**Background**

Supermarkets lose sales to empty shelves and wrong price labels, and staff who walk the aisles with a list miss many of them. Supermarket chains and stock-audit firms want a self-driving, shelf-scanning robot that photographs the shelves while the shop is open. We expect to sell 150 a year.

**Goals**

- Photograph shelves from 0.1 to 2.1 m high, from 0.6 to 0.9 m away, in one pass at 0.2 m/s.
- Travel between aisles at 0.7 m/s. Climb a 1:12 ramp and hold on it.
- Run 2.5 h on a charge at 290 W from a 24 V system, and recharge within 5 h.
- Brake from full speed within 0.25 m on a level, dry floor.
- See people on every side, and stop when anything touches the base.
- Let one person push a dead robot away, and change its battery with hand tools without tilting it.

**Constraints**

- At most 650 mm wide, 700 mm long, 2.2 m high and 75 kg.
- It must bear a shopper's shove of 150 N sideways at 1.5 m, 300 N of leaning weight at waist to chest height, 900 N upward under a driven wheel at a kerb, and 300 N horizontally on any other wheel.
- It charges at an existing dock: two sprung pins 60 mm apart, 90 mm above the floor, with 15 mm of reach.
- Indoors, 5 to 35 °C, with mopped floors and spilled drinks. No loose cables outside.
- Works cost up to €25,000. Tooling for the whole product up to €80,000.
- We assemble and test in house, and have machining, sheet-metal, printing and electronics benches. Foundries, plastics moulders and formers, extruders, spring makers, rubber converters and automation dealers supply the rest.

# The design

**What the aisle asks for**

I budget 59 kg. A first sum of the pieces comes nearer 67 kg, so I size the drive for 67 kg, or 660 N. A 1:12 ramp then pulls back with 660/12 = 55 N. The hard part is the shape: 2 m tall on a base that must share an aisle with trolleys.

**Seven fixed cameras, not one on a lift**

One camera on a lift is cheaper in optics. With a 12 mm lens and a sensor about 6.6 mm wide, a frame covers 0.33 m of shelf from 0.6 m. At 0.2 m/s the lift would have to sweep the whole shelf every 1.6 s, all day. I fix seven cameras 230 mm apart, from 390 to 1,770 mm high. The lower two tilt down 10° and the upper two up 10°. The top camera must see 2.1 m from 0.6 m, 29° above level, so it needs 19° either side of its axis. With 12 mm of focal length that takes a sensor at least 8.2 mm long, set upright. One of 7.2 mm would stop at 2.07 m, so I order cameras and lenses in the 2/3-inch size. Six LED boards stand in their own column beside the cameras.

**The mast goes to the shelf side**

With a central mast, the low cameras would look into the robot's own body. At the side, the column runs from the base to the top with a clear view. The price is an off-centre weight, so battery, computers and switch sit on the other side.

The spine is a 40 x 80 slotted profile in 6063-T6, on a 20 mm milled foot and clamped again at the top of the body frame, near 860 mm. The shove gives 150 N x 0.64 m = 96 N m at the clamp. A solid section would see 4.5 MPa. If slots and holes left only a tenth of its modulus, that would still be 45 MPa, against a yield of about 170 MPa. Without the clamp, the foot alone would take 183 N m.

**Drive wheels that keep their grip**

Driving at one end makes the other end swing wide in an aisle. Two driven wheels at mid-length, 380 mm apart, turn the robot on the spot, with a caster at each corner. Six rigid wheels would fail at a ramp: at its foot the casters bridge the corner and leave the middle wheels about 9 mm in the air. Springing the casters would make the mast pitch and blur the pictures. So the casters are rigid, under two 12.7 mm aluminium rails, and each drive hangs on a sprung trailing arm. The wheel can rise about 13 mm and sink 12 mm.

The spring gives 5.7 N/mm x 21.2 mm = 121 N. Through the arm's 110:160 lever that is 83 N at the tyre, and the drive's own weight brings it to about 110 N. Two tyres carry 220 N, so holding on the ramp needs a friction of 55/220 = 0.25, and climbing, with some 20 N of rolling drag, needs 75/220 = 0.34. The arm shifts these figures a little: its pivot lies 160 mm ahead of the axle and 64 mm above the floor, so a forward push at the tyre adds 64/160 = 0.4 of itself to the tyre's load, and braking takes as much off.

**Torque, speed and brakes**

With that drag, each 150 mm wheel needs (55 + 20) x 0.075/2 = 2.8 N m. The motor gives 0.25 N m x 30 x 0.8 = 6 N m, and 12 N m for short peaks. At 3,000 rpm the wheel turns at 100 rpm, or 0.79 m/s. The spring brakes hold 2 x 0.15 x 30/0.075 = 120 N, twice the ramp's pull. A locking handle at the rear releases both through Bowden cables.

At a kerb, 900 N under the tyre stays below the gearbox's rated 1,200 N. The arm, 18 mm 6061 plate, is 22 mm deep at the spring seat. There the bending is 900 N x 50 mm = 45 N m, about 50 MPa with the seat's hole taken out. The wheel's 35 mm overhang also twists the arm with 32 N m, some 20 MPa of shear in the full section. Even if the hole trebled that shear, the two would combine to √(50² + 3 x 60²) = 115 MPa, under half of 6061-T6's yield of 240 MPa. The gearbox nose is a spigot in the arm, so nobody has to align a wheel.

**Seeing people from a narrow slot**

Two safety scanners of 270° stand at opposite corners of a slot between base and body, and look all round at 282 mm high. One central scanner would be blinded by the body's own support. Floor cameras front and rear look under that plane. Safety edges lie 1 mm behind the front and rear skirts, so a pressed skirt opens the stop circuit. The controller brakes at 1.5 m/s², and the torque goes off 0.6 s later.

**Covers and the tooling budget**

Injection moulds for panels over half a metre wide would use up €80,000 after one or two. Pressure forming in ABS needs only a one-sided hollow mould, and front and rear covers share moulds wherever their outlines match. The router then cuts each one's own openings. Forming asks for 1.5° of draft and generous radii. Its wall varies, so I rout flats inside where body covers and skirts bear on the frame. Side covers that curve only one way are cut from sheet and bent hot, with no mould.

**Frame, by the same volume**

At 150 a year, laser-cut and folded sheet suits the frame. The pan is 3 mm steel, painted, since it is closest to wet floors and knocks. Bulkheads, deck and trays are 5052 aluminium, which saves mass. Four slotted uprights carry the trays. Pivot blocks and arms are milled, because their bores must line up. The head is printed.

**Power, bought units and cables**

A 25.6 V, 30 Ah battery holds 768 Wh, and 768/290 = 2.6 h. The dock charges at 10 A, so 3 h with the robot off. Gearmotors, wheels, casters, scanners, cameras, computers and converters are bought.

Leads rise through grommeted slots in the deck and trays. In the mast, lamp power runs at the front of the spine and camera data at the rear. Motor leads hang slack toward the arms' pivots, and no cable crosses an endlessly turning joint. Two fans pull air from a filtered inlet in front to vents at the rear.

**Building and opening it**

The pan takes bulkheads, rails, casters and bench-built drives, then the low electronics. Deck, mast, trays, neck, scanners and battery follow, and the other covers come last. To change the battery, take off the right side cover (four screws) and the door behind it (two screws), then unplug the battery and slide it out over the wheel.

**Check against the brief**

- Shelf coverage: to be tested, with sensors of at least 8.2 mm. Sharpness at 0.2 m/s: to be tested.
- Speed: met, 0.79 m/s. Ramp: met for torque, travel and holding. Grip on a wet ramp, and at its foot where the tyres press less, is to be tested.
- Running time: met only by a new battery run flat, 2.6 h. The 2.5 h take 725 of its 768 Wh, so a loss of 6% through age or cold misses them. It needs a larger battery before release, which isn't in the model yet. Charging: met, 3 h off and about 3.7 h asleep.
- Braking: not shown. 0.79²/(2 x 1.5) = 0.21 m leaves 0.04 m, or 0.05 s, for the stop circuit to respond, and asks the floor for a friction of 0.56: each tyre brakes with 50 N, and its load falls to 110 - 0.4 x 50 = 90 N. Stopping in 0.25 m takes about 0.45 (0.51 at 75 kg). Both, and the response, are to be tested on shop floors; if they fall short, the controller must hold the robot to 0.7 m/s, which leaves 0.12 s.
- People on every side: met at scanner height. Stop on touch: to be tested at front and rear, where skirt or hatch must give by 1 mm; missed at flanks and corners, which have no contact sensor. These need safety edges too before release. How the edges bend round the corners, and how their leads part when a cover comes off, has to be worked out together with the wider base.
- Dead robot pushed by one person: to be tested. Battery change: met.
- Size: met, 584 x 603 x 2,000 mm over screw heads. Mass: met by estimate, about 67 kg, but over my own budget.
- Shove: met for the spine's strength; clamp, foot and deck are to be tested. Missed for staying upright, as below. Kerb under a driven wheel: met for arm and gearbox, while bumper, pivot and rail are to be tested. Leaning weight and kerb at a caster: to be tested.
- Dock: met. The contacts, 60 mm apart and 90 mm up, lie 6 mm behind the rear skirt's face, within the pins' 15 mm of reach.
- Temperature: to be tested. Spills: to be tested; seals and an apron shed splashes, with no IP rating. No loose cables outside: met.
- Cost: not costed. Formed covers, shared moulds and folded sheet serve both limits, but pieces and moulds have to be priced against €25,000 and €80,000 before release.

The worst weakness is tipping. With the casters swung inward, a steady push toward the shelf of about 660 x 0.174/1.5 = 77 N at 1.5 m tips the robot, and about 50 N already lifts the far casters. The spine survives the 150 N shove, but the robot does not stay upright under it. So before release it needs supports further out and a heavier, centred weight, and must pass a push test. The brief's 650 mm and 75 kg allow at most 736 N x 0.325 m = 239 N m against the shove's 225 N m, and a slight lean uses that up, so the buyer must be asked for a wider base. None of these changes is in the model yet: it still has the present base, supports and weight, and no safety edges at flanks and corners. The 60 mm casters are the other limit: from standstill they will climb a step of only a few millimetres, and how high is to be tested.

design.py (build123d, millimetres) builds the pieces and their assembly, and ends with product, the parts list, where each made piece names the folder of its shop programs. Its other words: bodies: what moves as one, the first standing still; joins: how the copies of a body hold; joints: a tree, each at 0 in the pose drawn; stops: copies that meet at the end of a range; couples: gears, screws, belts and cables; rolls: how it runs on the floor; springs: their two ends; cables: drawn only; order: each copy with the way it comes from, and how far; show: about six seconds of the product at work; along: threaded on before the wire is fixed; yearly: how many are made in a year; spec: the ratings, loads, sizes and flows of such a product; drives: what moves each axis; unit: two parts of one bought reducer or screw. Part 1 of 4:

FILE: design.py
"""Shelf-scanning robot: two sprung driven wheels, four casters, a tapered body and a camera mast at its side.
It drives toward -y; the cameras look toward +x. The datum of covers and chassis is the floor under the middle of the axle."""
import math
from functools import cache

from build123d import *


# ---------------------------------------------------------------- covers
HEIGHT = 2000
WALL, GAP = 3, 1                                # formed ABS, and the gap between covers
LOWER_WALL = 2.7                                # what stock sheet of 1/4 inch leaves in the lower body covers
DRAFT = 1.5                                     # the covers leave a hollow mould
REBATE_WALL, REBATE_W, REBATE_R = 2.5, 16, 7    # a formed wall is thicker near its rim: where the frame bears, it is routed to this from the moulded face
TAB_W, TAB_REBATE, COVER_SCREW_REACH = 30, 42, 27
BASE_HALF_W, BASE_Z0, BASE_Z1 = 281, 38, 272
BASE_HALF_L = 300                               # length along the travel
BASE_CORNER_R, BASE_TOP_R, BASE_BOTTOM_R = 50, 12, 25
CURL_Z = BASE_Z0 + 13                           # below this the skirt curls in to its open underside
HATCH_W, HATCH_H, HATCH_Z, HATCH_R = 422, 132, 136, 16
HATCH_SCREW_X, HATCH_SCREW_Z = 198, (84, 172)
NECK_X0, NECK_X1, NECK_HALF_L, NECK_R, NECK_DRAFT = -209, 239, 214, 60, 3
NECK_SKEW, NECK_FLOOR = 6, (28, 11)             # on the mast's side its wall points at the front scanner, which looks along it; widths of its floor
APRON, APRON_T = (524, 568, 40), 1.6            # under the neck: it sheds what gets into the slot beyond the pan's edges
BAND_Z, BAND_H, BAND_HALF_W = 295, 20, 274
BOND = 0.1                                      # the glue under light band and LED strip
BODY_Z0, BODY_Z1, SEAM_Z, SEAM = 316, 1020, 695, 4
BODY_HALF_W, BODY_HALF_L, BODY_CORNER_R, SHOULDER_R = 276, 293, 48, 42
LEAN, BELLY_R = 7.5, 3200                       # the wall is an arc up to the seam, and leans straight above it
PANEL_W, PANEL_H, PANEL_R, PANEL_Z = 217, 140, 22, 844
INLET_W, INLET_TOP_W, INLET_H = 262, 208, 15
INLET_FILTER = (INLET_W + 20, 34, 4)
HOOD_H, HOOD_UP, HOOD_DOWN, HOOD_R = 13, 30, 13, 6
BODY_HOOD_W, BODY_HOOD_Z = 248, 656
EYE_X, EYE_Z, EYE_W, EYE_H = 20, 633, 38, 30
EYE_TILT, EYE_LENS, EYE_SIZE, EYE_NOSE = 40, (-272, 630), (180, 32, 30), (28, 18, 14)      # it sees the floor from 0.11 m ahead of the skirt
VENT_W, VENT_H, VENT_PITCH, VENT_ROWS = 104, 7, 14, 6
MAST_X0, MAST_X1, MAST_Z1, MAST_SEAM_Z, MAST_TAPER = 127, 297, 1880, 898, 0.7
MAST_HALF_L, MAST_R, MAST_TOP_R = 95, 14, 12
LOWER_SHELL_X0 = 172                            # the lower shells end inside the body
RIM = MAST_HALF_L + GAP                         # front and rear covers end at the mast
FACE_HALF, FACE_X, FACE_Z1, FACE_R = 57, 293, 1844, 20     # the dark side toward the shelf
MAST_WINDOW_Y, MAST_WINDOW_W = 22, 34
MAST_HOOD_X, MAST_HOOD_W, MAST_HOOD_Z = 215, 156, 1474
PORT_X, PORT_Z, PORT_D = 254, 1603, 24
LAMP_Z, LAMP_W, LAMP_H = 1539, 28, 46
DEPTH_X, DEPTH_Z, DEPTH_W, DEPTH_H = 260, (1461, 1502), 34, 17
DEPTH_LOBES = [(DEPTH_X + 8, z - drop, 18, 22) for z, drop in zip(DEPTH_Z, (5, 1))]      # both windows swell at their outer ends
FOOT_COVER_X0, FOOT_WINDOW = 263, (70, 170)
HEAD_X, HEAD_W, HEAD_L, HEAD_R, HEAD_BOSS = 225, 76, 80, 8, 9
HEAD_WINDOW_D, HEAD_WINDOW_T = 22, 1.5
SEAL_CAP, SEAL_SQUEEZE = (9, 1.2), 0.2          # T-section in the side covers' seams
WAIST_BULB, WAIST_LAP, WAIST_LEG = 5, 2, (1.5, 8)
COLLAR_W, COLLAR_X1, COLLAR_SQUEEZE = 7, 166, 1.5    # sponge round the mast, under the roof
ROOF_PAD_T = 1.5                                # it seals the roof's screws and takes up the formed covers' wall

# ---------------------------------------------------------------- chassis
THIN, THICK, PLATE = 1.9, 3.04, 4.76            # sheet gauges
BEND_R = {THIN: 2.5, THICK: 3.5}
HATCH_STANDOFF = (7.1, 5, 10)                   # self-clinching, M5
PAN_Z, PAN_HALF_W, PAN_REAR = 118, 256, 277
PAN_TOP, PAN_FRONT = PAN_Z + THICK, WALL - BASE_HALF_L + HATCH_STANDOFF[2] - THICK
FRONT_LIP, REAR_LIP = (HATCH_W + 6, 44), (360, 48)      # width and lower edge; they back the skirts' edges, the rear one between the casters
LIP_R = 2                                       # their corners: a hand that lifts the robot grips the lips
FRONT_EDGE, REAR_EDGE = (424, 20, 6, 69), (350, 16, 19, 60)     # safety edges on the lips, 1 behind the skirts: length, height, depth, middle
DECK_Z = 252
DECK_TOP = DECK_Z + PLATE
NECK_Z = DECK_TOP + APRON_T
BULKHEAD_Y, BULKHEAD_FLANGE, BULKHEAD_EAR, BULKHEAD_EAR_H, BULKHEAD_SCREW_X = 120, 26, 30, 100, (-158, -55, 55, 158)
CABLE_SLOT, GROMMET_WALL, GROMMET_LIP = (64, 22), 2, (3, 1.5)      # every cable way in sheet metal
CABLE_WAY_X, CABLE_WAY_Z = 238, 190
RISER_X, RISER_Y, LANE_Y = 80, 161, 160
BATTERY_X, BATTERY_Z, BATTERY_SIZE = -68, 167, (320, 176, 82)       # it slides out over the right wheel
BATTERY_PAD, PAD_T, PAD_FITTED, PAD_Z = (70, 50, 4), 6, 4, 208      # foam at each end, squeezed by a third
DOOR_X, STOP_X = (BATTERY_X + sx * (BATTERY_SIZE[0] / 2 + PAD_FITTED) for sx in (-1, 1))
TRAY_LEG_X, TRAY_LEG_W, DOOR_Z = (-203, 60), 36, (126, 240)
# Two scanners of 270 degrees stand at opposite corners of the slot, each looking along two sides; the beam lies 67 over the foot.
SCANNER_X, SCANNER_Y, SCANNER_Z, SCANNER_TURN = 217, -238, 215, 45
SCANNER_W, SCANNER_H, SCANNER_BODY_H = 80, 95, 38
SCANNER_D, SCANNER_CAP_D, SCANNER_PITCH, SCANNER_PLAY = 70, 62, 60, 3
SCANNER_SEAL_T, HANGER_X, HANGER_W, HANGER_DROP = 5, 183, 70, 31       # the sponge ring is squeezed by a quarter under the apron
DOCK_Z, DOCK_X, DOCK_BLOCK, CONTACT_HOLE, CONTACT_WINDOW = 90, 30, (150, 32, 10), 12.5, 30      # contacts and screws lie behind the rear skirt's travel onto its safety edge
CONTACT_D, CONTACT_SHANK, CONTACT_STUD, CONTACT_THREAD = 12, 23, 16, 12
LUG_T, LUG_L, TERMINAL_WASHER, CONTACT_WASHER = 1, 20, (11, 5.3, 1.2), (24, 13, 2.5)
CONTROLLER_Y, RELAY_AT, FUSE_AT, CONVERTER_AT = -215, (-70, 210), (-125, 205), ((-166, 210), (-150, 0))
ISOLATOR_AT, ISOLATOR_W, ISOLATOR_D, ISOLATOR_PITCH, ISOLATOR_WINDOW = (251, 200, 190), 68, 60, 54, 56
RELEASE_X, RELEASE_WINDOW = -115, (72, 44, 14)
RELEASE_STEM, RELEASE_GRIP = 11, (40, 12, 6)    # the handle ends level with the dock's contacts, and turns within its window
LEAD_SLOT_X, DOCK_SLOT_AT, ISOLATOR_SLOT_AT = 115, (15, 162), (170, 205)
FOOT_EAR_X, FOOT_EAR_W = MAST_X1 - WALL - 0.1, 36

# ---------------------------------------------------------------- drive and casters
WHEEL_D, WHEEL_W, WHEEL_X, TYRE_T, TYRE_CROWN = 150, 40, 190, 7, 1.5
AXLE_Z = WHEEL_D / 2
CASTER_X, CASTER_D, CASTER_W = 215, 60, 48
CASTER_Y, CASTER_H, CASTER_TRAIL, CASTER_STUD, POST_D = 228, 82, 18, 55, 32
SWIVEL_ROOM_D, SWIVEL_ROOM_H = 109, 6           # the inside of the skirt's curl is trimmed back round each caster
# The robot stands on four rigid casters. Each drive swings on a trailing arm, and a spring presses its wheel down with 110 N:
# enough to grip on a ramp, while two thirds of the weight stay on the casters
ENCODER_X, BRAKE_X, MOTOR_X, GEARBOX_X, GEARBOX_FACE, GEARBOX_NOSE_X = 26, 35, 57, 95, 146, 168     # along the axle, from the middle of the robot
RATIO, SHAFT_D, GEARBOX_D, GEARBOX_PCD, GEARBOX_PILOT, PILOT_PLAY = 30, 16, 56, 46, 36, 0.03
WHEEL_KEY, HUB_KEYWAY = (5, 28, 3), 2.3         # DIN 6885: width, length, depth of seat; depth in the hub
END_CAP_D, END_CAP_T, LOCK_WASHER = 26, 3, (10.8, 6.5, 1.8)
ARM_T, ARM_NOSE, ARM_BELLY_Z, ARM_SEAT_Z, ARM_CRANK_Y, ARM_LEAD_IN = 18, 13, 38, 60, (-108, -72), 0.4
ARM_X = GEARBOX_FACE + ARM_T / 2
PIVOT_Y, PIVOT_Z, PIVOT_D, PIVOT_PRESS_D = -160, 64, 12, 11.97
BUMP, DROOP = 4.6, 4.3                          # degrees: the wheel rises 13 on a sill and sinks 12 at the foot of a ramp
BUSH_D, BUSH_L, BUSH_FLANGE, END_FLOAT = 14, 12, (20, 1), 0.3
BLOCK_W, BLOCK_Y, BLOCK_WEB, BLOCK_SCREW_X, BLOCK_SCREW_Y = 45, (-176, -104), 20, 16, (-167, -113)
BLOCK_GAP, BLOCK_THREAD, BLOCK_DOWEL_DEPTH = ARM_T + 2 * BUSH_FLANGE[1] + END_FLOAT, 16, 10
BLOCK_Z, STOP_REACH, SNUG_HOLE = 36, 40, 6.2
DROOP_SPACER = (10, SNUG_HOLE, BLOCK_GAP - 0.05)        # it keeps the screw from closing the fork, and the arm droops onto it; without it the wheel sinks under the rail and slides off
RAIL_T, RAIL_X, RAIL_INNER_X, RAIL_HALF_L, RAIL_R = 12.7, (220, 254), 128, 246, 7     # it carries casters, pivot and spring, and takes a jack
RAIL_Z = PAN_Z - RAIL_T
WHEEL_WELL = (WHEEL_W + 10, WHEEL_D + 2, 6)
SPRING_Y, SPRING_D, SPRING_WIRE, SPRING_COILS, SPRING_FREE = -50, 24, 2.5, 7, 62.5      # 5.7 N/mm and 120 N as it stands; 2.7 N/mm at the wheel
SEAT_T, SEAT_H, SEAT_STEM_D, SEAT_STEM_L, SEAT_PRESS, BUMPER_D, BUMPER_H = 2, 13, 8, 7, 0.04, 14, 6
SPRING_L = RAIL_Z - ARM_SEAT_Z - 2 * SEAT_T

# ---------------------------------------------------------------- body frame and mast
UPRIGHT, UPRIGHT_X, UPRIGHT_Y, FRAME_TOP = 30, 140, 165, 890
FRAME_Y = UPRIGHT_Y + UPRIGHT / 2
TRAY_Z, TRAY_SCREW_DROP, TRAY_NOTCH_X = (352, 590, 745), 19, 95
TRAY_T = (THICK, THICK, THIN, THICK)            # the three trays and the top plate; the first two carry the computers and the lower covers
TRAY_RISER_Y = (158, 158, RISER_Y)              # the cable slots keep clear of the flanges' bends
TRAY_WINDOWS = [(32, 0, 70, 170), (0, 0, 130, 170)]     # x, y, length, width: they lighten the two thick trays
SLOT, SLOT_LIP, CORE_D = 8.2, 2.2, 6.8          # slot-8 profile
TONGUE_W, SINK_TONGUE = 8, 2                    # in the slot, it keeps a heat sink from turning on its screw
RIB_TONGUE_W, RIB_TONGUE, RIB_TONGUE_Z = 7.6, 10, 42        # a rib's is cut and folded, so it has 0.6 of play, and stands far from the screw
UPRIGHT_SLOT, SPINE_SLOT = (16.5, 8.6, 10), (20, 12.5, 11.5)      # width inside, depth, width of the floor
SPINE_X, SPINE_W, SPINE_L, SPINE_TOP, SLOT_Y = 167, 40, 80, 1845, 20
SPINE_FACE = SPINE_X + SPINE_W / 2
FOOT_SIZE, FOOT_R, FOOT_PATTERN, FOOT_DOWEL_X, FOOT_COUNTERBORE = (104, 124, 20), 10, (80, 100), 40, (15, 9)
DOWEL_PRESS_D, DOWEL_SLIP_D, DOWEL_SLOT = 5.97, 6.03, (9, 6.4)      # for dowels of 6: two reamed sizes, and the slot that takes up their pitch
SPINE_Z = DECK_TOP + FOOT_SIZE[2]
CLAMP_LEG, CLAMP_T, CLAMP_L = 50, 6, 76
ROOF_X, ROOF_HALF_SPAN, ROOF_BRACKET_W = (-85, 65), 116, 60        # the brackets reach under all three top covers
SHEAR_PLATE_Z, SHEAR_PLATE_H = (460, 652), 104                      # front and rear
CAMERA_Z0, CAMERA_PITCH, CAMERA_TILT = 390, 230, 10
CAMERA_X, COLUMN_Y, CAMERA_W, CAMERA_L = 238, 23, 29, 30
ZOOM, ZOOM_X, ZOOM_LENS = 4, 218, (42, 53)      # the fifth camera stands back, for its longer lens
CAMERA_TILTS = [k * CAMERA_TILT for k in (-1, -1, 0, 0, 0, 1, 1)]       # the sensors' long sides are upright; from 0.5 m all views overlap
CAMERA_Z = [CAMERA_Z0 + k * CAMERA_PITCH for k in range(len(CAMERA_TILTS))]
LIGHT_Z = [z + CAMERA_PITCH / 2 for z in CAMERA_Z[:-1]]
SINK_L, SINK_FOOT_T, SINK_SHELF_T, FACE_THREAD = 160, 4, 4, 10
LED_X, LED_BOARD, LED_SCREW_Z = 278, (156, 30), 52
SINK_WEB_T, PROFILER_SINKS, PROFILER_X, PROFILER_SIZE = 2, (0, 3, 5), (242, 274), (36, 90)      # depth cameras that face the shelf, on three of the sinks
RIB_Z, RIB_H, RIB_SCREW_Y, RIB_REACH, RIB_PLAY = [CAMERA_Z[k] for k in (0, 2, 3, 6)], 36, 67, 78, 0.25
RIB_FOOT_SCREW_X, SADDLE_X, SADDLE = 186, 236, (88, 37, 12)
HEAD_POST, HEAD_POST_TOP, HEAD_EYE_Z = 30, 1978, (1938, 1962)
HEAD_RANGER_Z, BASE_RANGER_X, BASE_RANGER_Z = 1908, 270, 170
FAN_X, FAN_Y, FAN_Z, FAN_PITCH = 72, 250, 470, 71.5        # holes of an 80 mm fan
FAN_SIZE, FAN_T, GUARD_T = 80, 25, 1.2
HUB_Z, HUB_SIZE, HUB_PITCH, USB_PLUG = 1280, (50, 144, 26), 17, (16, 8, 30)
ANTENNA_Z, STOP_Z, BUTTON_X = (1300, 1620), 940, 70
IMAGE_PC, NAV_PC, SWITCH = (-120, 0, 230, 220, 90), (-150, -75, 150, 130, 55), (-160, 72, 120, 140, 44)    # x, y, length, width, height; they weigh against the mast
PCB_T, PCB_R = 1.6, 3
POWER_BOARD, POWER_AT, TRIGGER_BOARD, TRIGGER_AT = (170, 90), (60, 220, PAN_Z + 12), (110, 80), (-20, 0, TRAY_Z[2] - THIN + 8)
POWER_HOLES = [(x, y) for x in (-79, 0, 79) for y in (-39, 39)]
TRIGGER_HOLES = [(x, y) for x in (-50, 50) for y in (-35, 35)]
BRANCHES = dict(zip(("safety", "nav", "image", "switch", "hub", "lights", "drives", "dock"), [(x, -25) for x in range(-70, 71, 20)]))
POWER_PLUGS = {"battery": (60, 35), "button": (-76, 22)}
TRIGGER_PLUGS = {"supply": (25, 32), "fans": (0, 32), "band": (-25, 32), "lights": (46, -12), "cameras": (46, 12), "odometry": (25, -32), "serial": (-15, -32)}
LED_HOLES, LED_PLUG_Z = [(-LED_SCREW_Z, 0), (LED_SCREW_Z, 0)], 68

CLEAR = {3: 3.4, 4: 4.5, 5: 5.5, 6: 6.6, 8: 9, 10: 11}
PITCH = {3: 0.5, 4: 0.7, 5: 0.8, 6: 1, 8: 1.25, 10: 1.5, 12: 1.75}
COVER_HOLE = {4: 5.5, 5: 6.6}                   # wide, so that the gaps between covers can be set
CLINCH_HOLE = {3: 4.2, 4: 5.4, 5: 6.4, 6: 8.7, 8: 10.5}
PORT_PLAY = 1.2                                 # round a sensor's nose in its port
PANEL_HOLE = 22.5                               # 22 mm panel switch
X, Y, Z = Vector(1, 0, 0), Vector(0, 1, 0), Vector(0, 0, 1)
BOTH = (-1, 1)
UP, DOWN = (Align.CENTER, Align.CENTER, Align.MIN), (Align.CENTER, Align.CENTER, Align.MAX)


def sin(degrees):
    return math.sin(math.radians(degrees))


def cos(degrees):
    return math.cos(math.radians(degrees))


def tan(degrees):
    return math.tan(math.radians(degrees))


BELLY_Z = SEAM_Z - BELLY_R * sin(LEAN)


# ================================================================ places
def face(at, way):
    """A plane that looks along way; on a wall its y points up."""
    way = Vector(way).normalized()
    return Plane(origin=at, x_dir=X if abs(way.Z) > 0.9 else Z.cross(way), z_dir=way)


def seat(at, way=Z):
    """Where a screw's head bears, its shank pointing against way."""
    return face(at, way).location


def behind(seats, depth):
    """The same places on the far side of the work, looking the other way."""
    return [s * Pos(0, 0, -depth) * Rot(0, 180, 0) for s in seats]


def sunk(seats, depth):
    return [s * Pos(0, 0, -depth) for s in seats]


def within(places, seats):
    return [place * s for place in places for s in seats]


def grid(w, h, z=0, way=Z):
    return [seat((sx * w / 2, sy * h / 2, z), way) for sx in BOTH for sy in BOTH]


def flank(sx, sy, half):
    """The upright plane of a side wall: of a front cover (sy -1), a rear cover (1), or the side cover between them (0)."""
    return face((sx * half, sy * RIM, 0), (sx * cos(DRAFT), sy * sin(DRAFT), 0))


def drawn_in(z):
    """How far the body's wall has drawn in at height z."""
    return BELLY_R - math.sqrt(BELLY_R ** 2 - (min(z, SEAM_Z) - BELLY_Z) ** 2) + max(z - SEAM_Z, 0) * tan(LEAN)


def on_body(wall, along, z):
    """The place on the body's skin over an upright plane."""
    slope = math.degrees(math.asin((min(z, SEAM_Z) - BELLY_Z) / BELLY_R))
    return wall.location * Pos(along, z, -drawn_in(z)) * Rot(-slope, 0, 0)


def mast_wall(sx, sy, z=0):
    """The outer (sx 1) or inner side of the front (sy -1) or rear mast shell, at height z."""
    taper = MAST_TAPER if sx < 0 and z > MAST_SEAM_Z else 0
    x = MAST_X1 if sx > 0 else MAST_X0 + (z - MAST_SEAM_Z) * tan(taper)
    return face((x, 0, z), (sx, sy * tan(DRAFT), tan(taper)))


BODY_FRONT = face((0, -BODY_HALF_L, 0), -Y)
ABOUT_TURN = Rot(0, 0, 180)
SIDES = [Location(), ABOUT_TURN]                # left and right, or front and rear
CORNERS = [(sx, sy) for sy in BOTH for sx in BOTH]

# drive, left and right
AXLE = seat((0, 0, AXLE_Z), X)
AXLES = within(SIDES, [AXLE])
MOTORS = [AXLE, AXLES[1] * Rot(0, 0, 180)]      # both have their leads toward the front
ARMS = [Pos(sx * ARM_X, 0, 0) for sx in (1, -1)]
RAILS = [Pos(0, 0, RAIL_Z + RAIL_T / 2) * Rot(0, turn, 0) for turn in (0, 180)]
GEARBOX_SCREWS = [Rot(0, 0, 45 + 90 * k) * Pos(GEARBOX_PCD / 2, 0, GEARBOX_FACE + ARM_T) for k in range(4)]
PIVOT = seat((0, PIVOT_Y, PIVOT_Z), X)
DROOP_STOP = PIVOT * Rot(0, 0, -DROOP) * Pos(STOP_REACH, -ARM_NOSE - DROOP_SPACER[0] / 2)
DROOP_SCREWS = [arm * seat(DROOP_STOP.position + way * BLOCK_W / 2, way) for arm, way in zip(ARMS, (X, -X))]
BUSHES = [seat((sx * BLOCK_GAP / 2, PIVOT_Y, PIVOT_Z), -sx * X) for sx in BOTH]
BLOCK_SCREWS = [seat((sx * BLOCK_SCREW_X, y, PAN_TOP)) for y in BLOCK_SCREW_Y for sx in BOTH]
BLOCK_DOWELS = [seat((0, y, RAIL_Z)) for y in BLOCK_SCREW_Y]
SPRING_SEATS = [seat((0, SPRING_Y, ARM_SEAT_Z)), seat((0, SPRING_Y, RAIL_Z), -Z)]
CASTERS = [Pos(sx * CASTER_X, sy * CASTER_Y, 0) for sx, sy in CORNERS]
CASTER_NUTS = within(CASTERS, [Pos(0, 0, PAN_TOP)])

BULKHEAD_LOW = [seat((x, -BULKHEAD_Y - 17, PAN_Z), -Z) for x in (*BULKHEAD_SCREW_X[1:3], -sum(RAIL_X) / 2, sum(RAIL_X) / 2)]     # the last two go through the rails
BULKHEAD_HIGH = [seat((x, -BULKHEAD_Y - 17, DECK_TOP)) for x in BULKHEAD_SCREW_X]
SKIRT_SCREWS = [flank(sx, -1, BASE_HALF_W).location * Pos(-sx * 43, z, 0) for sx in BOTH for z in (155, 218)]
SIDE_SCREW_Y, SIDE_SCREW_Z = 60, (150, 225)
BASE_SIDE_SCREWS = [seat((-BASE_HALF_W, sy * SIDE_SCREW_Y, z), -X) for sy in BOTH for z in SIDE_SCREW_Z]
FOOT_COVER_SCREWS = [seat((MAST_X1, sy * SIDE_SCREW_Y, z), X) for sy in BOTH for z in SIDE_SCREW_Z]
HATCH_SCREWS = [seat((sx * HATCH_SCREW_X, -BASE_HALF_L, z), -Y) for z in HATCH_SCREW_Z for sx in BOTH]
HATCH_STANDOFFS = sunk(HATCH_SCREWS[:2], WALL + HATCH_STANDOFF[2])
SAFETY_EDGES = [seat((0, PAN_FRONT, FRONT_EDGE[3]), -Y), seat((0, PAN_REAR, REAR_EDGE[3]), Y)]
HATCH_BRACKETS = [Pos(sx * HATCH_SCREW_X, WALL - BASE_HALF_L, PAN_TOP) for sx in BOTH]
HATCH_BRACKET_SCREWS, HATCH_BRACKET_NUT = [seat((0, y, THICK)) for y in (26, 42)], seat((0, 0, HATCH_SCREW_Z[1] - PAN_TOP), -Y)
BATTERY_TRAY_SCREWS = [seat((x, sy * (BATTERY_SIZE[1] / 2 + 18), PAN_Z), -Z) for x in TRAY_LEG_X for sy in BOTH]
DOOR_SCREWS = [seat((DOOR_X - THICK, sy * 18, DOOR_Z[0] + 12), -X) for sy in BOTH]
PADS = [seat((STOP_X, 0, PAD_Z), -X), seat((DOOR_X, 0, PAD_Z), X)]
DOCK = seat((0, PAN_REAR, DOCK_Z), Y)
DOCK_SCREWS = [seat((sx * 63, 0, DOCK_BLOCK[2])) for sx in BOTH]
CONTACTS = [seat((sx * DOCK_X, 0, DOCK_BLOCK[2])) for sx in BOTH]
TERMINALS = [s * Rot(0, 0, turn) for s, turn in zip(within([DOCK], behind(CONTACTS, CONTACT_SHANK)), (0, 180))]      # plus, minus
BRAKE_RELEASE = seat((RELEASE_X, PAN_REAR, DOCK_Z), Y)
ISOLATOR = seat(ISOLATOR_AT, X)
ISOLATOR_SCREWS = grid(ISOLATOR_PITCH, ISOLATOR_PITCH, 6)
ISOLATOR_FOOT_SCREWS = [seat((ISOLATOR_AT[0] - 51, ISOLATOR_AT[1] - y, PAN_TOP + THICK)) for y in (28, 6)]
EAR_T = 2
CONTROLLER, RELAY, FUSE = Pos(0, CONTROLLER_Y, PAN_TOP), Pos(*RELAY_AT, PAN_TOP), Pos(*FUSE_AT, PAN_TOP)
CONVERTERS = [Pos(*xy, z) for xy, z in zip(CONVERTER_AT, (PAN_TOP, TRAY_Z[2]))]       # for the safety circuit and for the lights
CONTROLLER_SCREWS, RELAY_SCREWS = grid(120, 108, EAR_T), [seat((0, sy * 48, EAR_T)) for sy in BOTH]
FUSE_SCREWS = [seat((0, sy * 38, EAR_T)) for sy in BOTH]
UNIT_SCREWS = within([CONTROLLER], CONTROLLER_SCREWS) + within([RELAY, CONVERTERS[0]], RELAY_SCREWS) + within([FUSE], FUSE_SCREWS)
CONVERTER_SCREWS = within(CONVERTERS[1:], RELAY_SCREWS)
POWER_POSTS = [seat((POWER_AT[0] + x, POWER_AT[1] + y, PAN_Z)) for x, y in POWER_HOLES]
SCANNER = Pos(SCANNER_X, SCANNER_Y, SCANNER_Z) * Rot(0, 0, SCANNER_TURN)
SCANNERS = within(SIDES, [SCANNER])
SCANNER_SCREWS = grid(SCANNER_PITCH, SCANNER_PITCH, -THICK, -Z)
HANGER_SCREWS = [seat((HANGER_X + sx * 22, -BULKHEAD_Y - 2 * THICK, SCANNER_Z - 21), -Y) for sx in BOTH]
NECK_SCREWS = [seat((sx * 100, sy * (NECK_HALF_L - 16), NECK_Z + WALL)) for sx, sy in CORNERS]
UPRIGHTS = [Pos(sx * UPRIGHT_X, sy * UPRIGHT_Y, DECK_TOP) for sx, sy in CORNERS]
UPRIGHT_LOW = within(UPRIGHTS, [seat((0, 0, -PLATE), -Z)])
UPRIGHT_HIGH = within(UPRIGHTS, [seat((0, 0, FRAME_TOP + THICK - DECK_TOP))])
FOOT = Pos(SPINE_X, 0, DECK_TOP)
FOOT_SCREWS = grid(*FOOT_PATTERN, FOOT_SIZE[2])
FOOT_DOWELS = [seat((sx * FOOT_DOWEL_X, 0, 0), -Z) for sx in BOTH]
SPINE_SCREWS = [seat((0, sy * SLOT_Y, FOOT_COUNTERBORE[1]), -Z) for sy in BOTH]


# body frame
def cover_screws(z):
    """Front cover, rear cover and side cover screws at one height."""
    return ([on_body(flank(sx, sy, BODY_HALF_W), sx * sy * COVER_SCREW_REACH, z) for sx, sy in CORNERS]
            + [on_body(flank(-1, 0, BODY_HALF_W), along, z) for along in (-55, 55)])


def tab_depth(screw):
    """How far under a cover screw's head its tab lies: in a formed cover's rebate, or on a side cover's plain sheet."""
    return (REBATE_WALL if abs(screw.position.Y) > RIM else WALL) + 0.05


TRAY_COVER_SCREWS = [cover_screws(z - TRAY_SCREW_DROP) for z in (*TRAY_Z, FRAME_TOP - 2)]
TRAY_SCREWS = [[seat((sx * UPRIGHT_X, sy * (FRAME_Y + t), z - TRAY_SCREW_DROP), sy * Y) for sx, sy in CORNERS] for z, t in zip(TRAY_Z, TRAY_T)]
UNITS = [(IMAGE_PC, TRAY_Z[0]), (NAV_PC, TRAY_Z[1]), (SWITCH, TRAY_Z[1])]
CASE_SCREWS = [within([Pos(*unit[:2], z)], grid(unit[2] - 30, unit[3] - 30, -THICK, -Z)) for unit, z in UNITS]
BRACKET_SCREWS = [within(sides, [seat((sx * 22, -UPRIGHT_Y + 4, z + THIN)) for sx in BOTH]) for sides, z in zip((SIDES, SIDES[:1]), TRAY_Z[1:])]
TRIGGER_POSTS = [seat((TRIGGER_AT[0] + x, TRIGGER_AT[1] + y, TRAY_Z[2] - THIN)) for x, y in TRIGGER_HOLES]
EYE = seat((0, *EYE_LENS), (0, -cos(EYE_TILT), -sin(EYE_TILT))) * Pos(0, 0, -EYE_SIZE[2] - EYE_NOSE[2])
EYES = within(SIDES, [EYE])
EYE_SCREWS = [seat((sx * 24, 0, -THIN), -Z) for sx in BOTH]
PANEL = on_body(BODY_FRONT, 0, PANEL_Z)
LIGHT_PANEL_DEPTH = 22
LIGHT_PANEL = PANEL * Pos(0, 0, -LIGHT_PANEL_DEPTH)
LIGHT_PANEL_SCREWS = grid(75, 75, -THIN, -Z)        # VESA 75
DUCT_SCREWS = [seat((sx * UPRIGHT_X, FRAME_Y + THIN, FAN_Z + sz * 30), Y) for sx, sz in CORNERS]
SHEAR_PLATES = [seat((0, sy * FRAME_Y, z), sy * Y) for sy, z in zip(BOTH, SHEAR_PLATE_Z)]
SHEAR_PLATE_SCREWS = grid(2 * UPRIGHT_X, SHEAR_PLATE_H - 24, THIN)
FANS = [seat((sx * FAN_X, FAN_Y, FAN_Z), Y) for sx in BOTH]
SPEAKER = seat((0, FAN_Y, FAN_Z), Y)
FAN_SCREWS, SPEAKER_SCREWS = grid(FAN_PITCH, FAN_PITCH, FAN_T + GUARD_T), grid(42, 42, -THIN, -Z)
CLAMP_X = SPINE_X - SPINE_W / 2
CLAMP_TOP_SCREWS = [seat((CLAMP_X - 38, sy * 22, FRAME_TOP + THICK)) for sy in BOTH]
CLAMP_SPINE_SCREWS = [seat((CLAMP_X - CLAMP_T, sy * SLOT_Y, FRAME_TOP - 29), -X) for sy in BOTH]
BUTTONS = [on_body(BODY_FRONT, x, STOP_Z) for x in (0, BUTTON_X, -BUTTON_X)]       # stop, reset, power
ROOF_BRACKETS, ROOF_PAD_Z = [Pos(x, 0, 0) for x in ROOF_X], BODY_Z1 - WALL - ROOF_PAD_T
ROOF_FOOT_SCREWS, ROOF_SCREWS = ([seat((0, sy * y, z)) for sy in BOTH] for y, z in ((ROOF_HALF_SPAN + 16, FRAME_TOP + 2 * THICK), (55, BODY_Z1)))


def risers(top, y=RISER_Y):
    return [Pos(RISER_X, sy * y, top) for sy in BOTH]


PAN_WAYS = [Pos(sx * LEAD_SLOT_X, CONTROLLER_Y, PAN_TOP) * Rot(0, 0, 90) for sx in BOTH] + [Pos(*DOCK_SLOT_AT, PAN_TOP), Pos(*ISOLATOR_SLOT_AT, PAN_TOP) * Rot(0, 0, 90)]
BULKHEAD_WAYS = [seat((sx * CABLE_WAY_X, -BULKHEAD_Y - THICK, CABLE_WAY_Z), -Y) * Rot(0, 0, 90) for sx in BOTH]
TRAY_WAYS = [risers(z, y) for z, y in zip(TRAY_Z, TRAY_RISER_Y)]
TOP_PLATE_WAY = risers(FRAME_TOP + THICK)[1:]


# mast, inside
def camera_place(tilt, x):
    """A shelf camera on its bracket: z along the lens."""
    return seat((x, COLUMN_Y, 0), (cos(tilt), 0, sin(tilt)))


CAMERA_MOUNTS = [(tilt, ZOOM_X if k == ZOOM else CAMERA_X) for k, tilt in enumerate(CAMERA_TILTS)]
CAMERAS = [Pos(0, 0, z) * camera_place(*mount) for z, mount in zip(CAMERA_Z, CAMERA_MOUNTS)]
CAMERA_SCREWS = [seat((-CAMERA_W / 2 - THIN, sy * 10, sz * 10), -X) for sy, sz in CORNERS]
CAMERA_FOOT_SCREWS = [seat((SPINE_FACE + THIN, SLOT_Y, sz * 22), X) for sz in BOTH]
LIGHTS = [Pos(0, 0, z) for z in LIGHT_Z]
SINK_SCREWS = [seat((SPINE_FACE + SINK_FOOT_T, SLOT_Y, 0), X)]
LED_PLACE = Plane(origin=(LED_X, -COLUMN_Y, 0), x_dir=Z, z_dir=X).location
LED_SCREWS = [LED_PLACE * Pos(x, y, PCB_T) for x, y in LED_HOLES]
PROFILERS = [LIGHTS[k] for k in PROFILER_SINKS]
PROFILER_SCREWS = [seat((PROFILER_X[0] + 8, -SINK_WEB_T / 2, sz * 22), -Y) for sz in BOTH]
FACE_SCREW = [seat((FACE_X + WALL, 0, 0), X)]
RIBS = [[Pos(0, 0, z), Pos(0, 0, z) * Rot(180, 0, 0)] for z in RIB_Z]
RIB_SCREWS = [seat((SPINE_X, -SPINE_L / 2 - THICK, 0), -Y)]


def shell_screws(sy, heights):
    """An upper shell is screwed on both sides, a lower one on its outer side and its front or rear."""
    return [seat((RIB_FOOT_SCREW_X, sy * MAST_HALF_L, z), sy * Y) if sx < 0 and z < MAST_SEAM_Z else seat(mast_wall(sx, sy, z).origin, (sx, sy * tan(DRAFT), 0)) * Pos(sx * sy * RIB_SCREW_Y, 0, 0)
            for z in heights for sx in BOTH]


SENSOR_Y = -SPINE_L / 2 - THIN
SENSOR_PLATE_SCREWS = [seat((SPINE_X, SENSOR_Y, z), -Y) for z in (LAMP_Z, PORT_Z)]
MAST_SENSORS = [seat((x, SENSOR_Y, z), -Y) for x, z in ((PORT_X, PORT_Z), (PORT_X, LAMP_Z), (DEPTH_X, sum(DEPTH_Z) / 2))]
SENSOR_SCREWS = [seat((sx * 8, 0, -THIN), -Z) for sx in BOTH]
SENSOR_REACH = MAST_HALF_L + SENSOR_Y           # from the plate to the shell's outside
HUB = seat((SPINE_X, -SPINE_L / 2, HUB_Z), -Y)
HUB_SCREWS = [seat((0, sy * (HUB_SIZE[1] / 2 + 7), THIN)) for sy in BOTH]
# eight USB-A sockets along the side from the top down, then uplink and supply in the lower end
HUB_SOCKETS = ([seat((HUB_SIZE[0] / 2, (3.5 - k) * HUB_PITCH, HUB_SIZE[2] / 2), X) for k in range(8)]
               + [seat((sx * 16, -HUB_SIZE[1] / 2, HUB_SIZE[2] / 2), -Y) for sx in BOTH])
HEAD_PLATE_TOP = SPINE_TOP + PLATE
HEAD_PLATE_SCREWS = [seat((SPINE_X, sy * SLOT_Y, HEAD_PLATE_TOP)) for sy in BOTH]
POST_SCREWS = [seat((HEAD_X, sy * 8, SPINE_TOP), -Z) for sy in BOTH]
HEAD_EYES = ([seat((HEAD_X, -HEAD_POST / 2, HEAD_EYE_Z[0]), -Y)] + [seat((HEAD_X + sx * HEAD_POST / 2, 0, HEAD_EYE_Z[1]), sx * X) for sx in BOTH]
             + [seat((HEAD_X, 0, HEAD_POST_TOP))])
RANGERS = [seat((BASE_RANGER_X, 0, BASE_RANGER_Z), X), seat((HEAD_X + HEAD_POST / 2, 0, HEAD_RANGER_Z), X)]
EYE_EARS, RANGER_EARS = [seat((0, sy * 11, EAR_T)) for sy in BOTH], [seat((0, sy * 20, EAR_T)) for sy in BOTH]
HEAD_SCREWS = [seat((HEAD_X + sx * 7, HEAD_L / 2 - 3, z), Y) for sx in BOTH for z in (1902, 1940)]
HEAD_WINDOWS = [eye * Pos(0, 0, reach) for eye, reach in zip(
    HEAD_EYES + RANGERS[1:], ((HEAD_L - HEAD_POST) / 2, (HEAD_W - HEAD_POST) / 2, (HEAD_W - HEAD_POST) / 2 + HEAD_BOSS,
                              HEIGHT - HEAD_POST_TOP, (HEAD_W - HEAD_POST) / 2 + HEAD_BOSS))]


# ================================================================ features
def block(x0, x1, y0, y1, z0, z1, mode=Mode.ADD):
    with Locations(((x0 + x1) / 2, (y0 + y1) / 2, (z0 + z1) / 2)):
        Box(abs(x1 - x0), abs(y1 - y0), abs(z1 - z0), mode=mode)


def rod(d, z0, z1, mode=Mode.ADD):
    with Locations((0, 0, z0)):
        Cylinder(d / 2, z1 - z0, align=UP, mode=mode)


def holes(seats, d, depth=12):
    """Holes through the work, from a little over each seat."""
    with Locations(*sunk(seats, -0.5)):
        Cylinder(d / 2, depth + 0.5, align=DOWN, mode=Mode.SUBTRACT)


def cable_ways(places, t):
    trim([(Plane(place).offset(0.5), [oval(0, 0, *CABLE_SLOT)], t + 1) for place in places])


def tapped(seats, d, depth):
    """Blind threads, with the tap drill's hole three pitches deeper."""
    core, deep = (d - PITCH[d]) / 2, depth + 3 * PITCH[d]
    holes(seats, d, depth)
    with Locations(*seats):
        add(turned((0, 0), (0, -deep - core / tan(59)), (core, -deep), (core, 0)), mode=Mode.SUBTRACT)


def reamed(seats, d, depth):
    """Blind, with the drill's hole 2 deeper."""
    core = d / 2 - 0.1
    holes(seats, d, depth)
    with Locations(*seats):
        add(turned((0, 0), (0, -depth - 2 - core / tan(59)), (core, -depth - 2), (core, 0)), mode=Mode.SUBTRACT)


def turned(*profile):
    """The solid of a profile (radius, z) about Z."""
    with BuildPart() as part:
        with BuildSketch(Plane.XZ):
            Polygon(*profile, align=None)
        revolve(axis=Axis.Z)
    return part.part


def sleeve(d, bore, length, edge=0.3):
    """The profile of a ring with its edges broken."""
    a, b = bore / 2, d / 2
    return [(a + edge, 0), (b - edge, 0), (b, edge), (b, length - edge), (b - edge, length), (a + edge, length), (a, length - edge), (a, edge)]


def rounded(x0, x1, y0, y1, r):
    with BuildSketch() as sketch:
        with Locations(((x0 + x1) / 2, (y0 + y1) / 2)):
            RectangleRounded(abs(x1 - x0), abs(y1 - y0), r)
    return sketch.sketch


def pane(x, y, w, h, r):
    return rounded(x - w / 2, x + w / 2, y - h / 2, y + h / 2, r)


def oval(x, y, w, h):
    with BuildSketch() as sketch:
        with Locations((x, y)):
            Circle(w / 2) if w == h else SlotOverall(max(w, h), min(w, h), rotation=90 * (h > w))
    return sketch.sketch


def outline(points, r):
    """A polygon, given anticlockwise, with all corners rounded."""
    with BuildSketch() as sketch:
        Polygon(*points, align=None)
        fillet(sketch.vertices(), r)
    return sketch.sketch


def shape(*corners):
    """A polygon, given anticlockwise, with a radius at each corner."""
    with BuildSketch() as sketch:
        Polygon(*[corner[:2] for corner in corners], align=None)
        for x, y, r in corners:
            fillet(sketch.vertices().sort_by_distance((x, y))[0], r)
    return sketch.sketch


def lay(sketch, z, t, mode=Mode.ADD):
    extrude(Plane.XY.offset(z) * sketch, amount=t, dir=Z, mode=mode)


def trim(cuts):
    """Routed openings: each a plane that looks at the cutter, the outlines on it, and their depth."""
    for plane, sketches, depth in cuts:
        for sketch in sketches:
            extrude(plane * sketch, amount=depth, dir=-plane.z_dir, mode=Mode.SUBTRACT)


def fold(plane, points, t, width, r=None):
    """A folded strip, width across the plane. One face runs through the points, with the sheet on their left."""
    r, near = r or BEND_R[t], [Vector(*p) for p in points]
    ways = [(b - a).normalized() for a, b in zip(near, near[1:])]
    lefts = [Z.cross(w) for w in (ways[0], *ways, ways[-1])]
    far = [p + (a + b) * (t / (1 + a.dot(b))) for p, a, b in zip(near, lefts, lefts[1:])]
    with BuildSketch() as section:
        Polygon(*[(p.X, p.Y) for p in near + far[::-1]], align=None)
        for k in range(1, len(ways)):
            inside, outside = (far[k], near[k]) if ways[k - 1].cross(ways[k]).Z > 0 else (near[k], far[k])
            for corner, radius in ((inside, r), (outside, r + t)):
                fillet(section.vertices().sort_by_distance(corner)[0], radius)
    extrude(plane * section.sketch, amount=width / 2, both=True)


def across(at, way):
    """The upright plane whose x runs along way and whose y is the height."""
    way = Vector(way.X, way.Y, 0).normalized()
    return Plane(origin=at, x_dir=way, z_dir=way.cross(Z))


def cover_tab(screw, top, t):
    """A tab, bent down from a tray, that lies against the cover under a screw."""
    wall = Plane(screw).offset(-tab_depth(screw))
    up = Vector(-wall.z_dir.Z, math.sqrt(1 - wall.z_dir.Z ** 2))
    corner = up * ((top - wall.origin.Z) / up.Y)
    fold(across(wall.origin, wall.z_dir), [(-11 * up.X, -11 * up.Y), (corner.X, corner.Y), (corner.X - 30, corner.Y)], t, TAB_W)


def rebates(places, height, reach):
    """Routed flats inside the flanks of a front cover, under the places on its skin, from the rim to reach; the cutter lies along the flank."""
    cuts = []
    for sx in BOTH:
        way = Vector(sx * sin(DRAFT), cos(DRAFT), 0)
        plane = face(flank(sx, -1, BODY_HALF_W).origin + way * 2, way)
        middles = [Plane(plane.location.inverse() * place * Pos(0, 0, -REBATE_WALL - REBATE_W / 2)) for place in places if place.position.X * sx > 0]
        cuts.append((plane, [Pos(m.origin.X, m.origin.Y) * Rot(0, 0, -math.degrees(math.asin(m.y_dir.X))) * pane(0, 0, REBATE_W, height + 2 * REBATE_R, REBATE_R) for m in middles], reach + 4))
    return cuts


def facets(planes, inset):
    for plane in planes:
        split(bisect_by=plane.offset(-inset), keep=Keep.BOTTOM)


def upright_edges(part, way):
    """The two upright edges that lie furthest along way."""
    return sorted((e for e in part.edges() if abs(e.tangent_at(0.5).Z) > 0.9), key=lambda e: -e.center().dot(way))[:2]


def end_edges(part, end, way):
    """The edges round the top (end -1) or bottom (0), without the rim, which lies last along way."""
    return sorted(part.faces().sort_by(Axis.Z)[end].edges(), key=lambda e: -e.center().dot(way))[:-1]


# ================================================================ skin: inset 0 is the outside, WALL the room; over runs on past the rims
@cache
def hood(width, inset, root=5):
    """The brow over a depth camera; it runs root deep into the wall."""
    slopes = [Plane(origin=(0, 0, HOOD_H), z_dir=(0, HOOD_H, HOOD_UP)), Plane(origin=(0, 0, HOOD_H), z_dir=(0, -HOOD_H, HOOD_DOWN))]
    with BuildPart() as part:
        block(-width, width, -80, 80, -root - inset, 30)
        facets(slopes + [Plane(origin=(sx * width / 2, 0, 0), z_dir=(sx * sin(55), 0, cos(55))) for sx in BOTH], inset)
        fillet([e for e in part.edges() if e.center().Z > 1 - root - inset], HOOD_R - inset)
    return part.part


@cache
def skirt_skin(inset=0, over=0):
    with BuildPart() as part:
        block(-300, 300, inset - BASE_HALF_L, over - RIM, 0, 300)
        facets([flank(sx, -1, BASE_HALF_W) for sx in BOTH] + [face((0, -RIM, z), (0, -sin(DRAFT), sz * cos(DRAFT))) for sz, z in zip(BOTH, (CURL_Z - BASE_BOTTOM_R, BASE_Z1))], inset)
        fillet(upright_edges(part, -Y), BASE_CORNER_R - inset)
        fillet(end_edges(part, -1, -Y), BASE_TOP_R - inset)
        fillet(end_edges(part, 0, -Y), BASE_BOTTOM_R - inset)
        facets([face((0, 0, BASE_Z0), -Z)], -over / 3)
    return part.part


@cache
def lower_skin(inset=0, over=0):
    with BuildPart() as part:
        block(-300, 300, -320, over - RIM, BODY_Z0 - over, SEAM_Z - SEAM / 2 + over)
        for wall in (BODY_FRONT, flank(-1, -1, BODY_HALF_W), flank(1, -1, BODY_HALF_W)):
            with Locations(wall.location * Pos(0, BELLY_Z, -BELLY_R)):
                Cylinder(BELLY_R - inset, 900, rotation=(0, 90, 0), mode=Mode.INTERSECT)
        fillet(upright_edges(part, -Y), BODY_CORNER_R - inset)
        add(on_body(BODY_FRONT, 0, BODY_HOOD_Z) * hood(BODY_HOOD_W, inset))
        facets([Plane.XY.offset(SEAM_Z - SEAM / 2)], -over)
    return part.part


UPPER_WALLS = [Plane(on_body(wall, 0, SEAM_Z)) for wall in (BODY_FRONT, flank(-1, -1, BODY_HALF_W), flank(1, -1, BODY_HALF_W))]


def waist_skin(inset, z0, z1):
    with BuildPart() as part:
        block(-300, 300, -320, -RIM, z0, z1)
        facets(UPPER_WALLS, inset)
        fillet(upright_edges(part, -Y), BODY_CORNER_R - inset)
    return part.part


@cache
def upper_skin(inset=0, over=0):
    with BuildPart() as part:
        block(-300, 300, -320, over - RIM, SEAM_Z + SEAM / 2 - over, BODY_Z1 + 20)
        facets(UPPER_WALLS + [face((0, -RIM, BODY_Z1), (0, -sin(DRAFT), cos(DRAFT)))], inset)
        fillet(upright_edges(part, -Y), BODY_CORNER_R - inset)
        fillet(end_edges(part, -1, -Y), SHOULDER_R - inset)
    return part.part


@cache
def lower_mast_skin(sy, inset=0, over=0):
    with BuildPart() as part:
        block(LOWER_SHELL_X0 - over, 320, sy * (MAST_HALF_L - inset), sy * (FACE_HALF + GAP - over), BAND_Z + GAP - over, MAST_SEAM_Z - GAP / 2 + over)
        facets([mast_wall(1, sy)], inset)
        fillet(upright_edges(part, X + sy * Y)[0], MAST_R - inset)
    return part.part


@cache
def upper_mast_skin(sy, inset=0, over=0):
    with BuildPart() as part:
        block(100, 320, sy * (MAST_HALF_L - inset), sy * (GAP / 2 - over), MAST_SEAM_Z + GAP / 2 - over, MAST_Z1 + 20)
        facets([mast_wall(sx, sy, MAST_Z1) for sx in BOTH] + [face((0, 0, MAST_Z1), (0, sy * sin(DRAFT), cos(DRAFT)))], inset)
        fillet(upright_edges(part, sy * Y), MAST_R - inset)
        fillet(end_edges(part, -1, sy * Y), MAST_TOP_R - inset)
        if sy < 0:
            add(seat((MAST_HOOD_X, -MAST_HALF_L, MAST_HOOD_Z), -Y) * hood(MAST_HOOD_W, inset, MAST_R))
            facets([mast_wall(sx, sy, MAST_Z1) for sx in BOTH], inset)
    return part.part


@cache
def foot_cover_skin(inset=0, over=0):
    with BuildPart() as part:
        block(FOOT_COVER_X0 - over, MAST_X1 - inset, -120, 120, 0, 300)
        facets([face((FOOT_COVER_X0, sy * MAST_HALF_L, 0), (sin(DRAFT), sy * cos(DRAFT), 0)) for sy in BOTH]
               + [face((FOOT_COVER_X0, 0, z), (sin(DRAFT), 0, sz * cos(DRAFT))) for sz, z in zip(BOTH, (BASE_Z0, BASE_Z1))], inset)
        fillet(upright_edges(part, X), MAST_R - inset)
        fillet(end_edges(part, -1, X) + end_edges(part, 0, X), MAST_TOP_R - inset)
    return part.part

@cache
def neck_skin(inset=0, over=0):
    """The neck with the ceiling of the scanner's slot."""
    ceiling = BAND_Z - WALL + inset
    with BuildPart() as part:
        block(-300, 300, -300, 300, NECK_Z + inset, ceiling)
        facets([face((x, y, NECK_Z), way * cos(NECK_DRAFT) - Z * sin(NECK_DRAFT)) for x, y, way in (
            (NECK_X0, 0, -X), (NECK_X1, 0, X * cos(NECK_SKEW) - Y * sin(NECK_SKEW)), (0, -NECK_HALF_L, -Y), (0, NECK_HALF_L, Y))], inset)
        fillet([e for e in part.edges() if abs(e.tangent_at(0.5).Z) > 0.9], NECK_R - inset)
        fillet(part.faces().sort_by(Axis.Z)[0].edges(), 2 * WALL - inset)
        block(-BAND_HALF_W - over, MAST_X1 + over, -BODY_HALF_L - over, BODY_HALF_L + over, ceiling, ceiling + 10)
        fillet(part.faces().filter_by(Axis.Z).sort_by(Axis.Z)[1].inner_wires()[0].edges(), WALL + inset)
    return part.part


# ================================================================ covers
def skirt_cuts(front):
    """The top is open from the scanner to the rim, so that the skirt slides off."""
    x0, slot = NECK_X0 - 4 if front else -NECK_X1 - 20, SCANNER_D + SCANNER_PLAY
    x1, y0, y1 = SCANNER_X + slot / 2, -NECK_HALF_L - 4, 10 - RIM
    bay = [(x, SCANNER_Y - slot / 2, slot / 2 - 1) for x in (x1 - slot, x1)]
    top = (face((0, 0, BASE_Z1 + 1), Z), [shape((x0, y1, 4), (x0, y0, NECK_R + 4), (x1 - slot, y0, 10), *bay, (x1, y1, 4))], 12)
    end = face((0, -BASE_HALF_L - 1, 0), -Y)
    swivels = (face((0, -CASTER_Y, BASE_Z0), -Z), [oval(sx * CASTER_X, 0, SWIVEL_ROOM_D, SWIVEL_ROOM_D) for sx in BOTH], SWIVEL_ROOM_H)
    if front:
        return [(end, [pane(0, HATCH_Z, HATCH_W + 2 * GAP, HATCH_H + 2 * GAP, HATCH_R + GAP)], 6), top, swivels]
    knob = (face((-BASE_HALF_W, 0, 0), -X), [oval(ISOLATOR_AT[1], ISOLATOR_AT[2], ISOLATOR_WINDOW, ISOLATOR_WINDOW)], 8)
    return [(end, [pane(0, DOCK_Z, 100, 34, 10), pane(-RELEASE_X, DOCK_Z, *RELEASE_WINDOW)], 6), top, knob, swivels]     # nothing is fixed to the rear skirt


def skirt_rebates():  # for the bulkhead's ears
    return rebates([flank(sx, -1, BASE_HALF_W).location * Pos(0, (PAN_TOP + DECK_Z) / 2) for sx in BOTH], BULKHEAD_EAR_H + 4, BULKHEAD_Y + BULKHEAD_EAR - RIM)


def skirt(front):
    with BuildPart() as part:
        add(skirt_skin())
        add(skirt_skin(WALL, 2), mode=Mode.SUBTRACT)
        trim(skirt_cuts(front) + skirt_rebates())
        holes(SKIRT_SCREWS, COVER_HOLE[5], 5)
    return part.part


def make_front_skirt():
    return skirt(True)


def make_rear_skirt():
    return skirt(False)


def make_hatch():
    with BuildPart() as part:
        extrude(face((0, -BASE_HALF_L, 0), -Y) * pane(0, HATCH_Z, HATCH_W, HATCH_H, HATCH_R), amount=-WALL)
        holes(HATCH_SCREWS, COVER_HOLE[5])
    return part.part


def make_base_side_cover():
    with BuildPart() as part:
        fold(Plane.XZ, [(NECK_X0 - 4, BASE_Z1), (-BASE_HALF_W, BASE_Z1), (-BASE_HALF_W, CURL_Z)], WALL, 2 * MAST_HALF_L, BASE_TOP_R - WALL)
        with BuildSketch(Plane.XZ):
            with Locations((BASE_BOTTOM_R - BASE_HALF_W, CURL_Z)):
                Circle(BASE_BOTTOM_R)
                Circle(BASE_BOTTOM_R - WALL, mode=Mode.SUBTRACT)
                Polygon((0, 0), (-60, 0), (-60 * cos(30), -60 * sin(30)), align=None, mode=Mode.INTERSECT)
        extrude(amount=MAST_HALF_L, both=True)
        holes(BASE_SIDE_SCREWS, COVER_HOLE[5], 5)
    return part.part


def foot_cover_cuts():
    return [(face((MAST_X1 + 1, 0, 0), X), [pane(0, (BASE_Z0 + BASE_Z1) / 2, *FOOT_WINDOW, 12)], 6)]


def make_foot_cover():
    with BuildPart() as part:
        add(foot_cover_skin())
        add(foot_cover_skin(WALL, 2), mode=Mode.SUBTRACT)
        trim(foot_cover_cuts())
        holes(FOOT_COVER_SCREWS, COVER_HOLE[5], 5)
    return part.part


def make_ranger_window():
    with BuildPart() as part:
        lay(pane(0, 0, FOOT_WINDOW[0] + 10, FOOT_WINDOW[1] + 20, 12), 0, WALL)
    return part.part


def neck_rim(sy):
    w, l, m = BAND_HALF_W, BODY_HALF_L, MAST_HALF_L
    with BuildSketch() as sketch:
        add(rounded(-w, w, -l, l, BODY_CORNER_R))
        add(rounded(MAST_X0, MAST_X1 - 1, -m, m, MAST_R))
        fillet([v for v in sketch.vertices() if abs(v.X - w) < 0.1 and abs(abs(v.Y) - m) < 0.1], 5)
        add(rounded(-400, 400, -sy * 10, sy * 400, 1), mode=Mode.INTERSECT)
    return sketch.sketch


def neck_plan(inset, mast_side, sy=0):
    """The neck's outline, drawn in; of the front (sy -1) or rear half, it runs on past the split."""
    x0, l, r = NECK_X0 + inset, NECK_HALF_L - inset, NECK_R - inset
    front, rear = ((end * 12, 4) if sy == -end else (end * l, r) for end in BOTH)
    return shape((x0, *front), *[(NECK_X1 - mast_side + y * tan(NECK_SKEW), y, radius) for y, radius in (front, rear)], (x0, *rear))


def round_scanner(sy, d):
    return oval(-sy * SCANNER_X, -sy * SCANNER_Y, d, d)


def neck_cuts(sy):
    return [(face((0, 0, NECK_Z + WALL + 1), Z), [neck_plan(*NECK_FLOOR, sy)], WALL + 1.5),
            (face((0, 0, BAND_Z + 1), Z), [round_scanner(sy, SCANNER_CAP_D + SCANNER_PLAY)], WALL + 2)]      # for the scanner's cap


def neck_screws(sy):
    return [s for s in NECK_SCREWS if s.position.Y * sy > 0]


def neck(sy):
    with BuildPart() as part:
        add(neck_skin(0, 5))
        add(neck_skin(WALL, 10), mode=Mode.SUBTRACT)
        lay(neck_rim(sy), DECK_Z, 60, Mode.INTERSECT)
        facets([face((0, 0, 0), -sy * Y)], GAP / 2)
        trim(neck_cuts(sy))
        holes(neck_screws(sy), COVER_HOLE[4])
    return part.part


def make_front_neck():
    return neck(-1)


def make_rear_neck():
    return neck(1)


def apron(sy):
    with BuildPart() as part:
        lay(pane(0, 0, *APRON), DECK_TOP, APRON_T)
        facets([face((0, 0, 0), -sy * Y)], GAP / 2)
        for sketch in (neck_plan(*NECK_FLOOR, sy), round_scanner(sy, SCANNER_D + SCANNER_PLAY)):
            lay(sketch, DECK_TOP, APRON_T, Mode.SUBTRACT)
        holes(neck_screws(sy), COVER_HOLE[4])
    return part.part


def make_front_apron():
    return apron(-1)


def make_rear_apron():
    return apron(1)


def make_scanner_seal():
    return tube(SCANNER_W + 2, SCANNER_D, SCANNER_SEAL_T)


def make_light_band():
    w, l = BAND_HALF_W, BODY_HALF_L
    with BuildPart() as part:
        fold(Plane.XY, [(-w, -GAP / 2), (-w, -l), (w, -l), (w, -RIM)], WALL, BAND_H, BODY_CORNER_R - WALL)
    return part.part


def eye_outline():
    w, h = EYE_W / 2, EYE_H / 2
    return outline([(EYE_X - w + 4, EYE_Z - h), (EYE_X + w - 4, EYE_Z - h), (EYE_X + w, EYE_Z + h), (EYE_X - w, EYE_Z + h)], 5)


def lower_cuts(front):
    rows = [FAN_Z + (k - (VENT_ROWS - 1) / 2) * VENT_PITCH for k in range(VENT_ROWS)]
    port = (BODY_FRONT.offset(-8), [eye_outline()], 18)
    vents = (BODY_FRONT, [oval(sx * (VENT_W / 2 + 6), z, VENT_W, VENT_H) for sx in BOTH for z in rows], 13)
    return [port] if front else [port, vents]


LOWER_SCREWS, UPPER_SCREWS = (TRAY_COVER_SCREWS[k][:2] + TRAY_COVER_SCREWS[k + 1][:2] for k in (0, 2))


def tab_rebates(screws):
    return rebates(screws, TAB_REBATE, COVER_SCREW_REACH + TAB_W / 2)


def lower_cover(front):
    with BuildPart() as part:
        add(lower_skin())
        add(lower_skin(LOWER_WALL, 2), mode=Mode.SUBTRACT)
        trim(lower_cuts(front) + tab_rebates(LOWER_SCREWS))
        holes(LOWER_SCREWS, COVER_HOLE[4], 5)
    return part.part


def make_lower_front_cover():
    return lower_cover(True)


def make_lower_rear_cover():
    return lower_cover(False)


def upper_cuts():
    z, run = SEAM_Z + SEAM / 2, (INLET_W - INLET_TOP_W) / 2
    inlet = outline([(-INLET_W / 2 - run, z - INLET_H), (INLET_W / 2 + run, z - INLET_H), (INLET_TOP_W / 2, z + INLET_H), (-INLET_TOP_W / 2, z + INLET_H)], 4)
    return [(BODY_FRONT.offset(-drawn_in(z) + 1), [inlet], 8),
            (BODY_FRONT.offset(-drawn_in(PANEL_Z) + 11), [pane(0, PANEL_Z, PANEL_W, PANEL_H, PANEL_R)], 25)]


def upper_cover(front):
    with BuildPart() as part:
        add(upper_skin())
        add(upper_skin(WALL, 2), mode=Mode.SUBTRACT)
        trim(tab_rebates(UPPER_SCREWS))
        holes(UPPER_SCREWS, COVER_HOLE[4], 5)
        if front:
            trim(upper_cuts())
        else:
            holes(BUTTONS, PANEL_HOLE, 5)
    return part.part


def make_upper_front_cover():
    return upper_cover(True)


def make_upper_rear_cover():
    return upper_cover(False)


def make_panel_window():
    with BuildPart() as part:
        lay(pane(0, 0, PANEL_W + 24, PANEL_H + 24, PANEL_R), 0, WALL)
    return part.part


def make_inlet_filter():
    with BuildPart() as part:
        lay(pane(0, 0, *INLET_FILTER), 0, PAD_T)
    return part.part


LOWER_SIDE_Z, LOWER_SIDE_SCREWS = (BODY_Z0 + 0.1, SEAM_Z - SEAM / 2), TRAY_COVER_SCREWS[0][4:] + TRAY_COVER_SCREWS[1][4:]
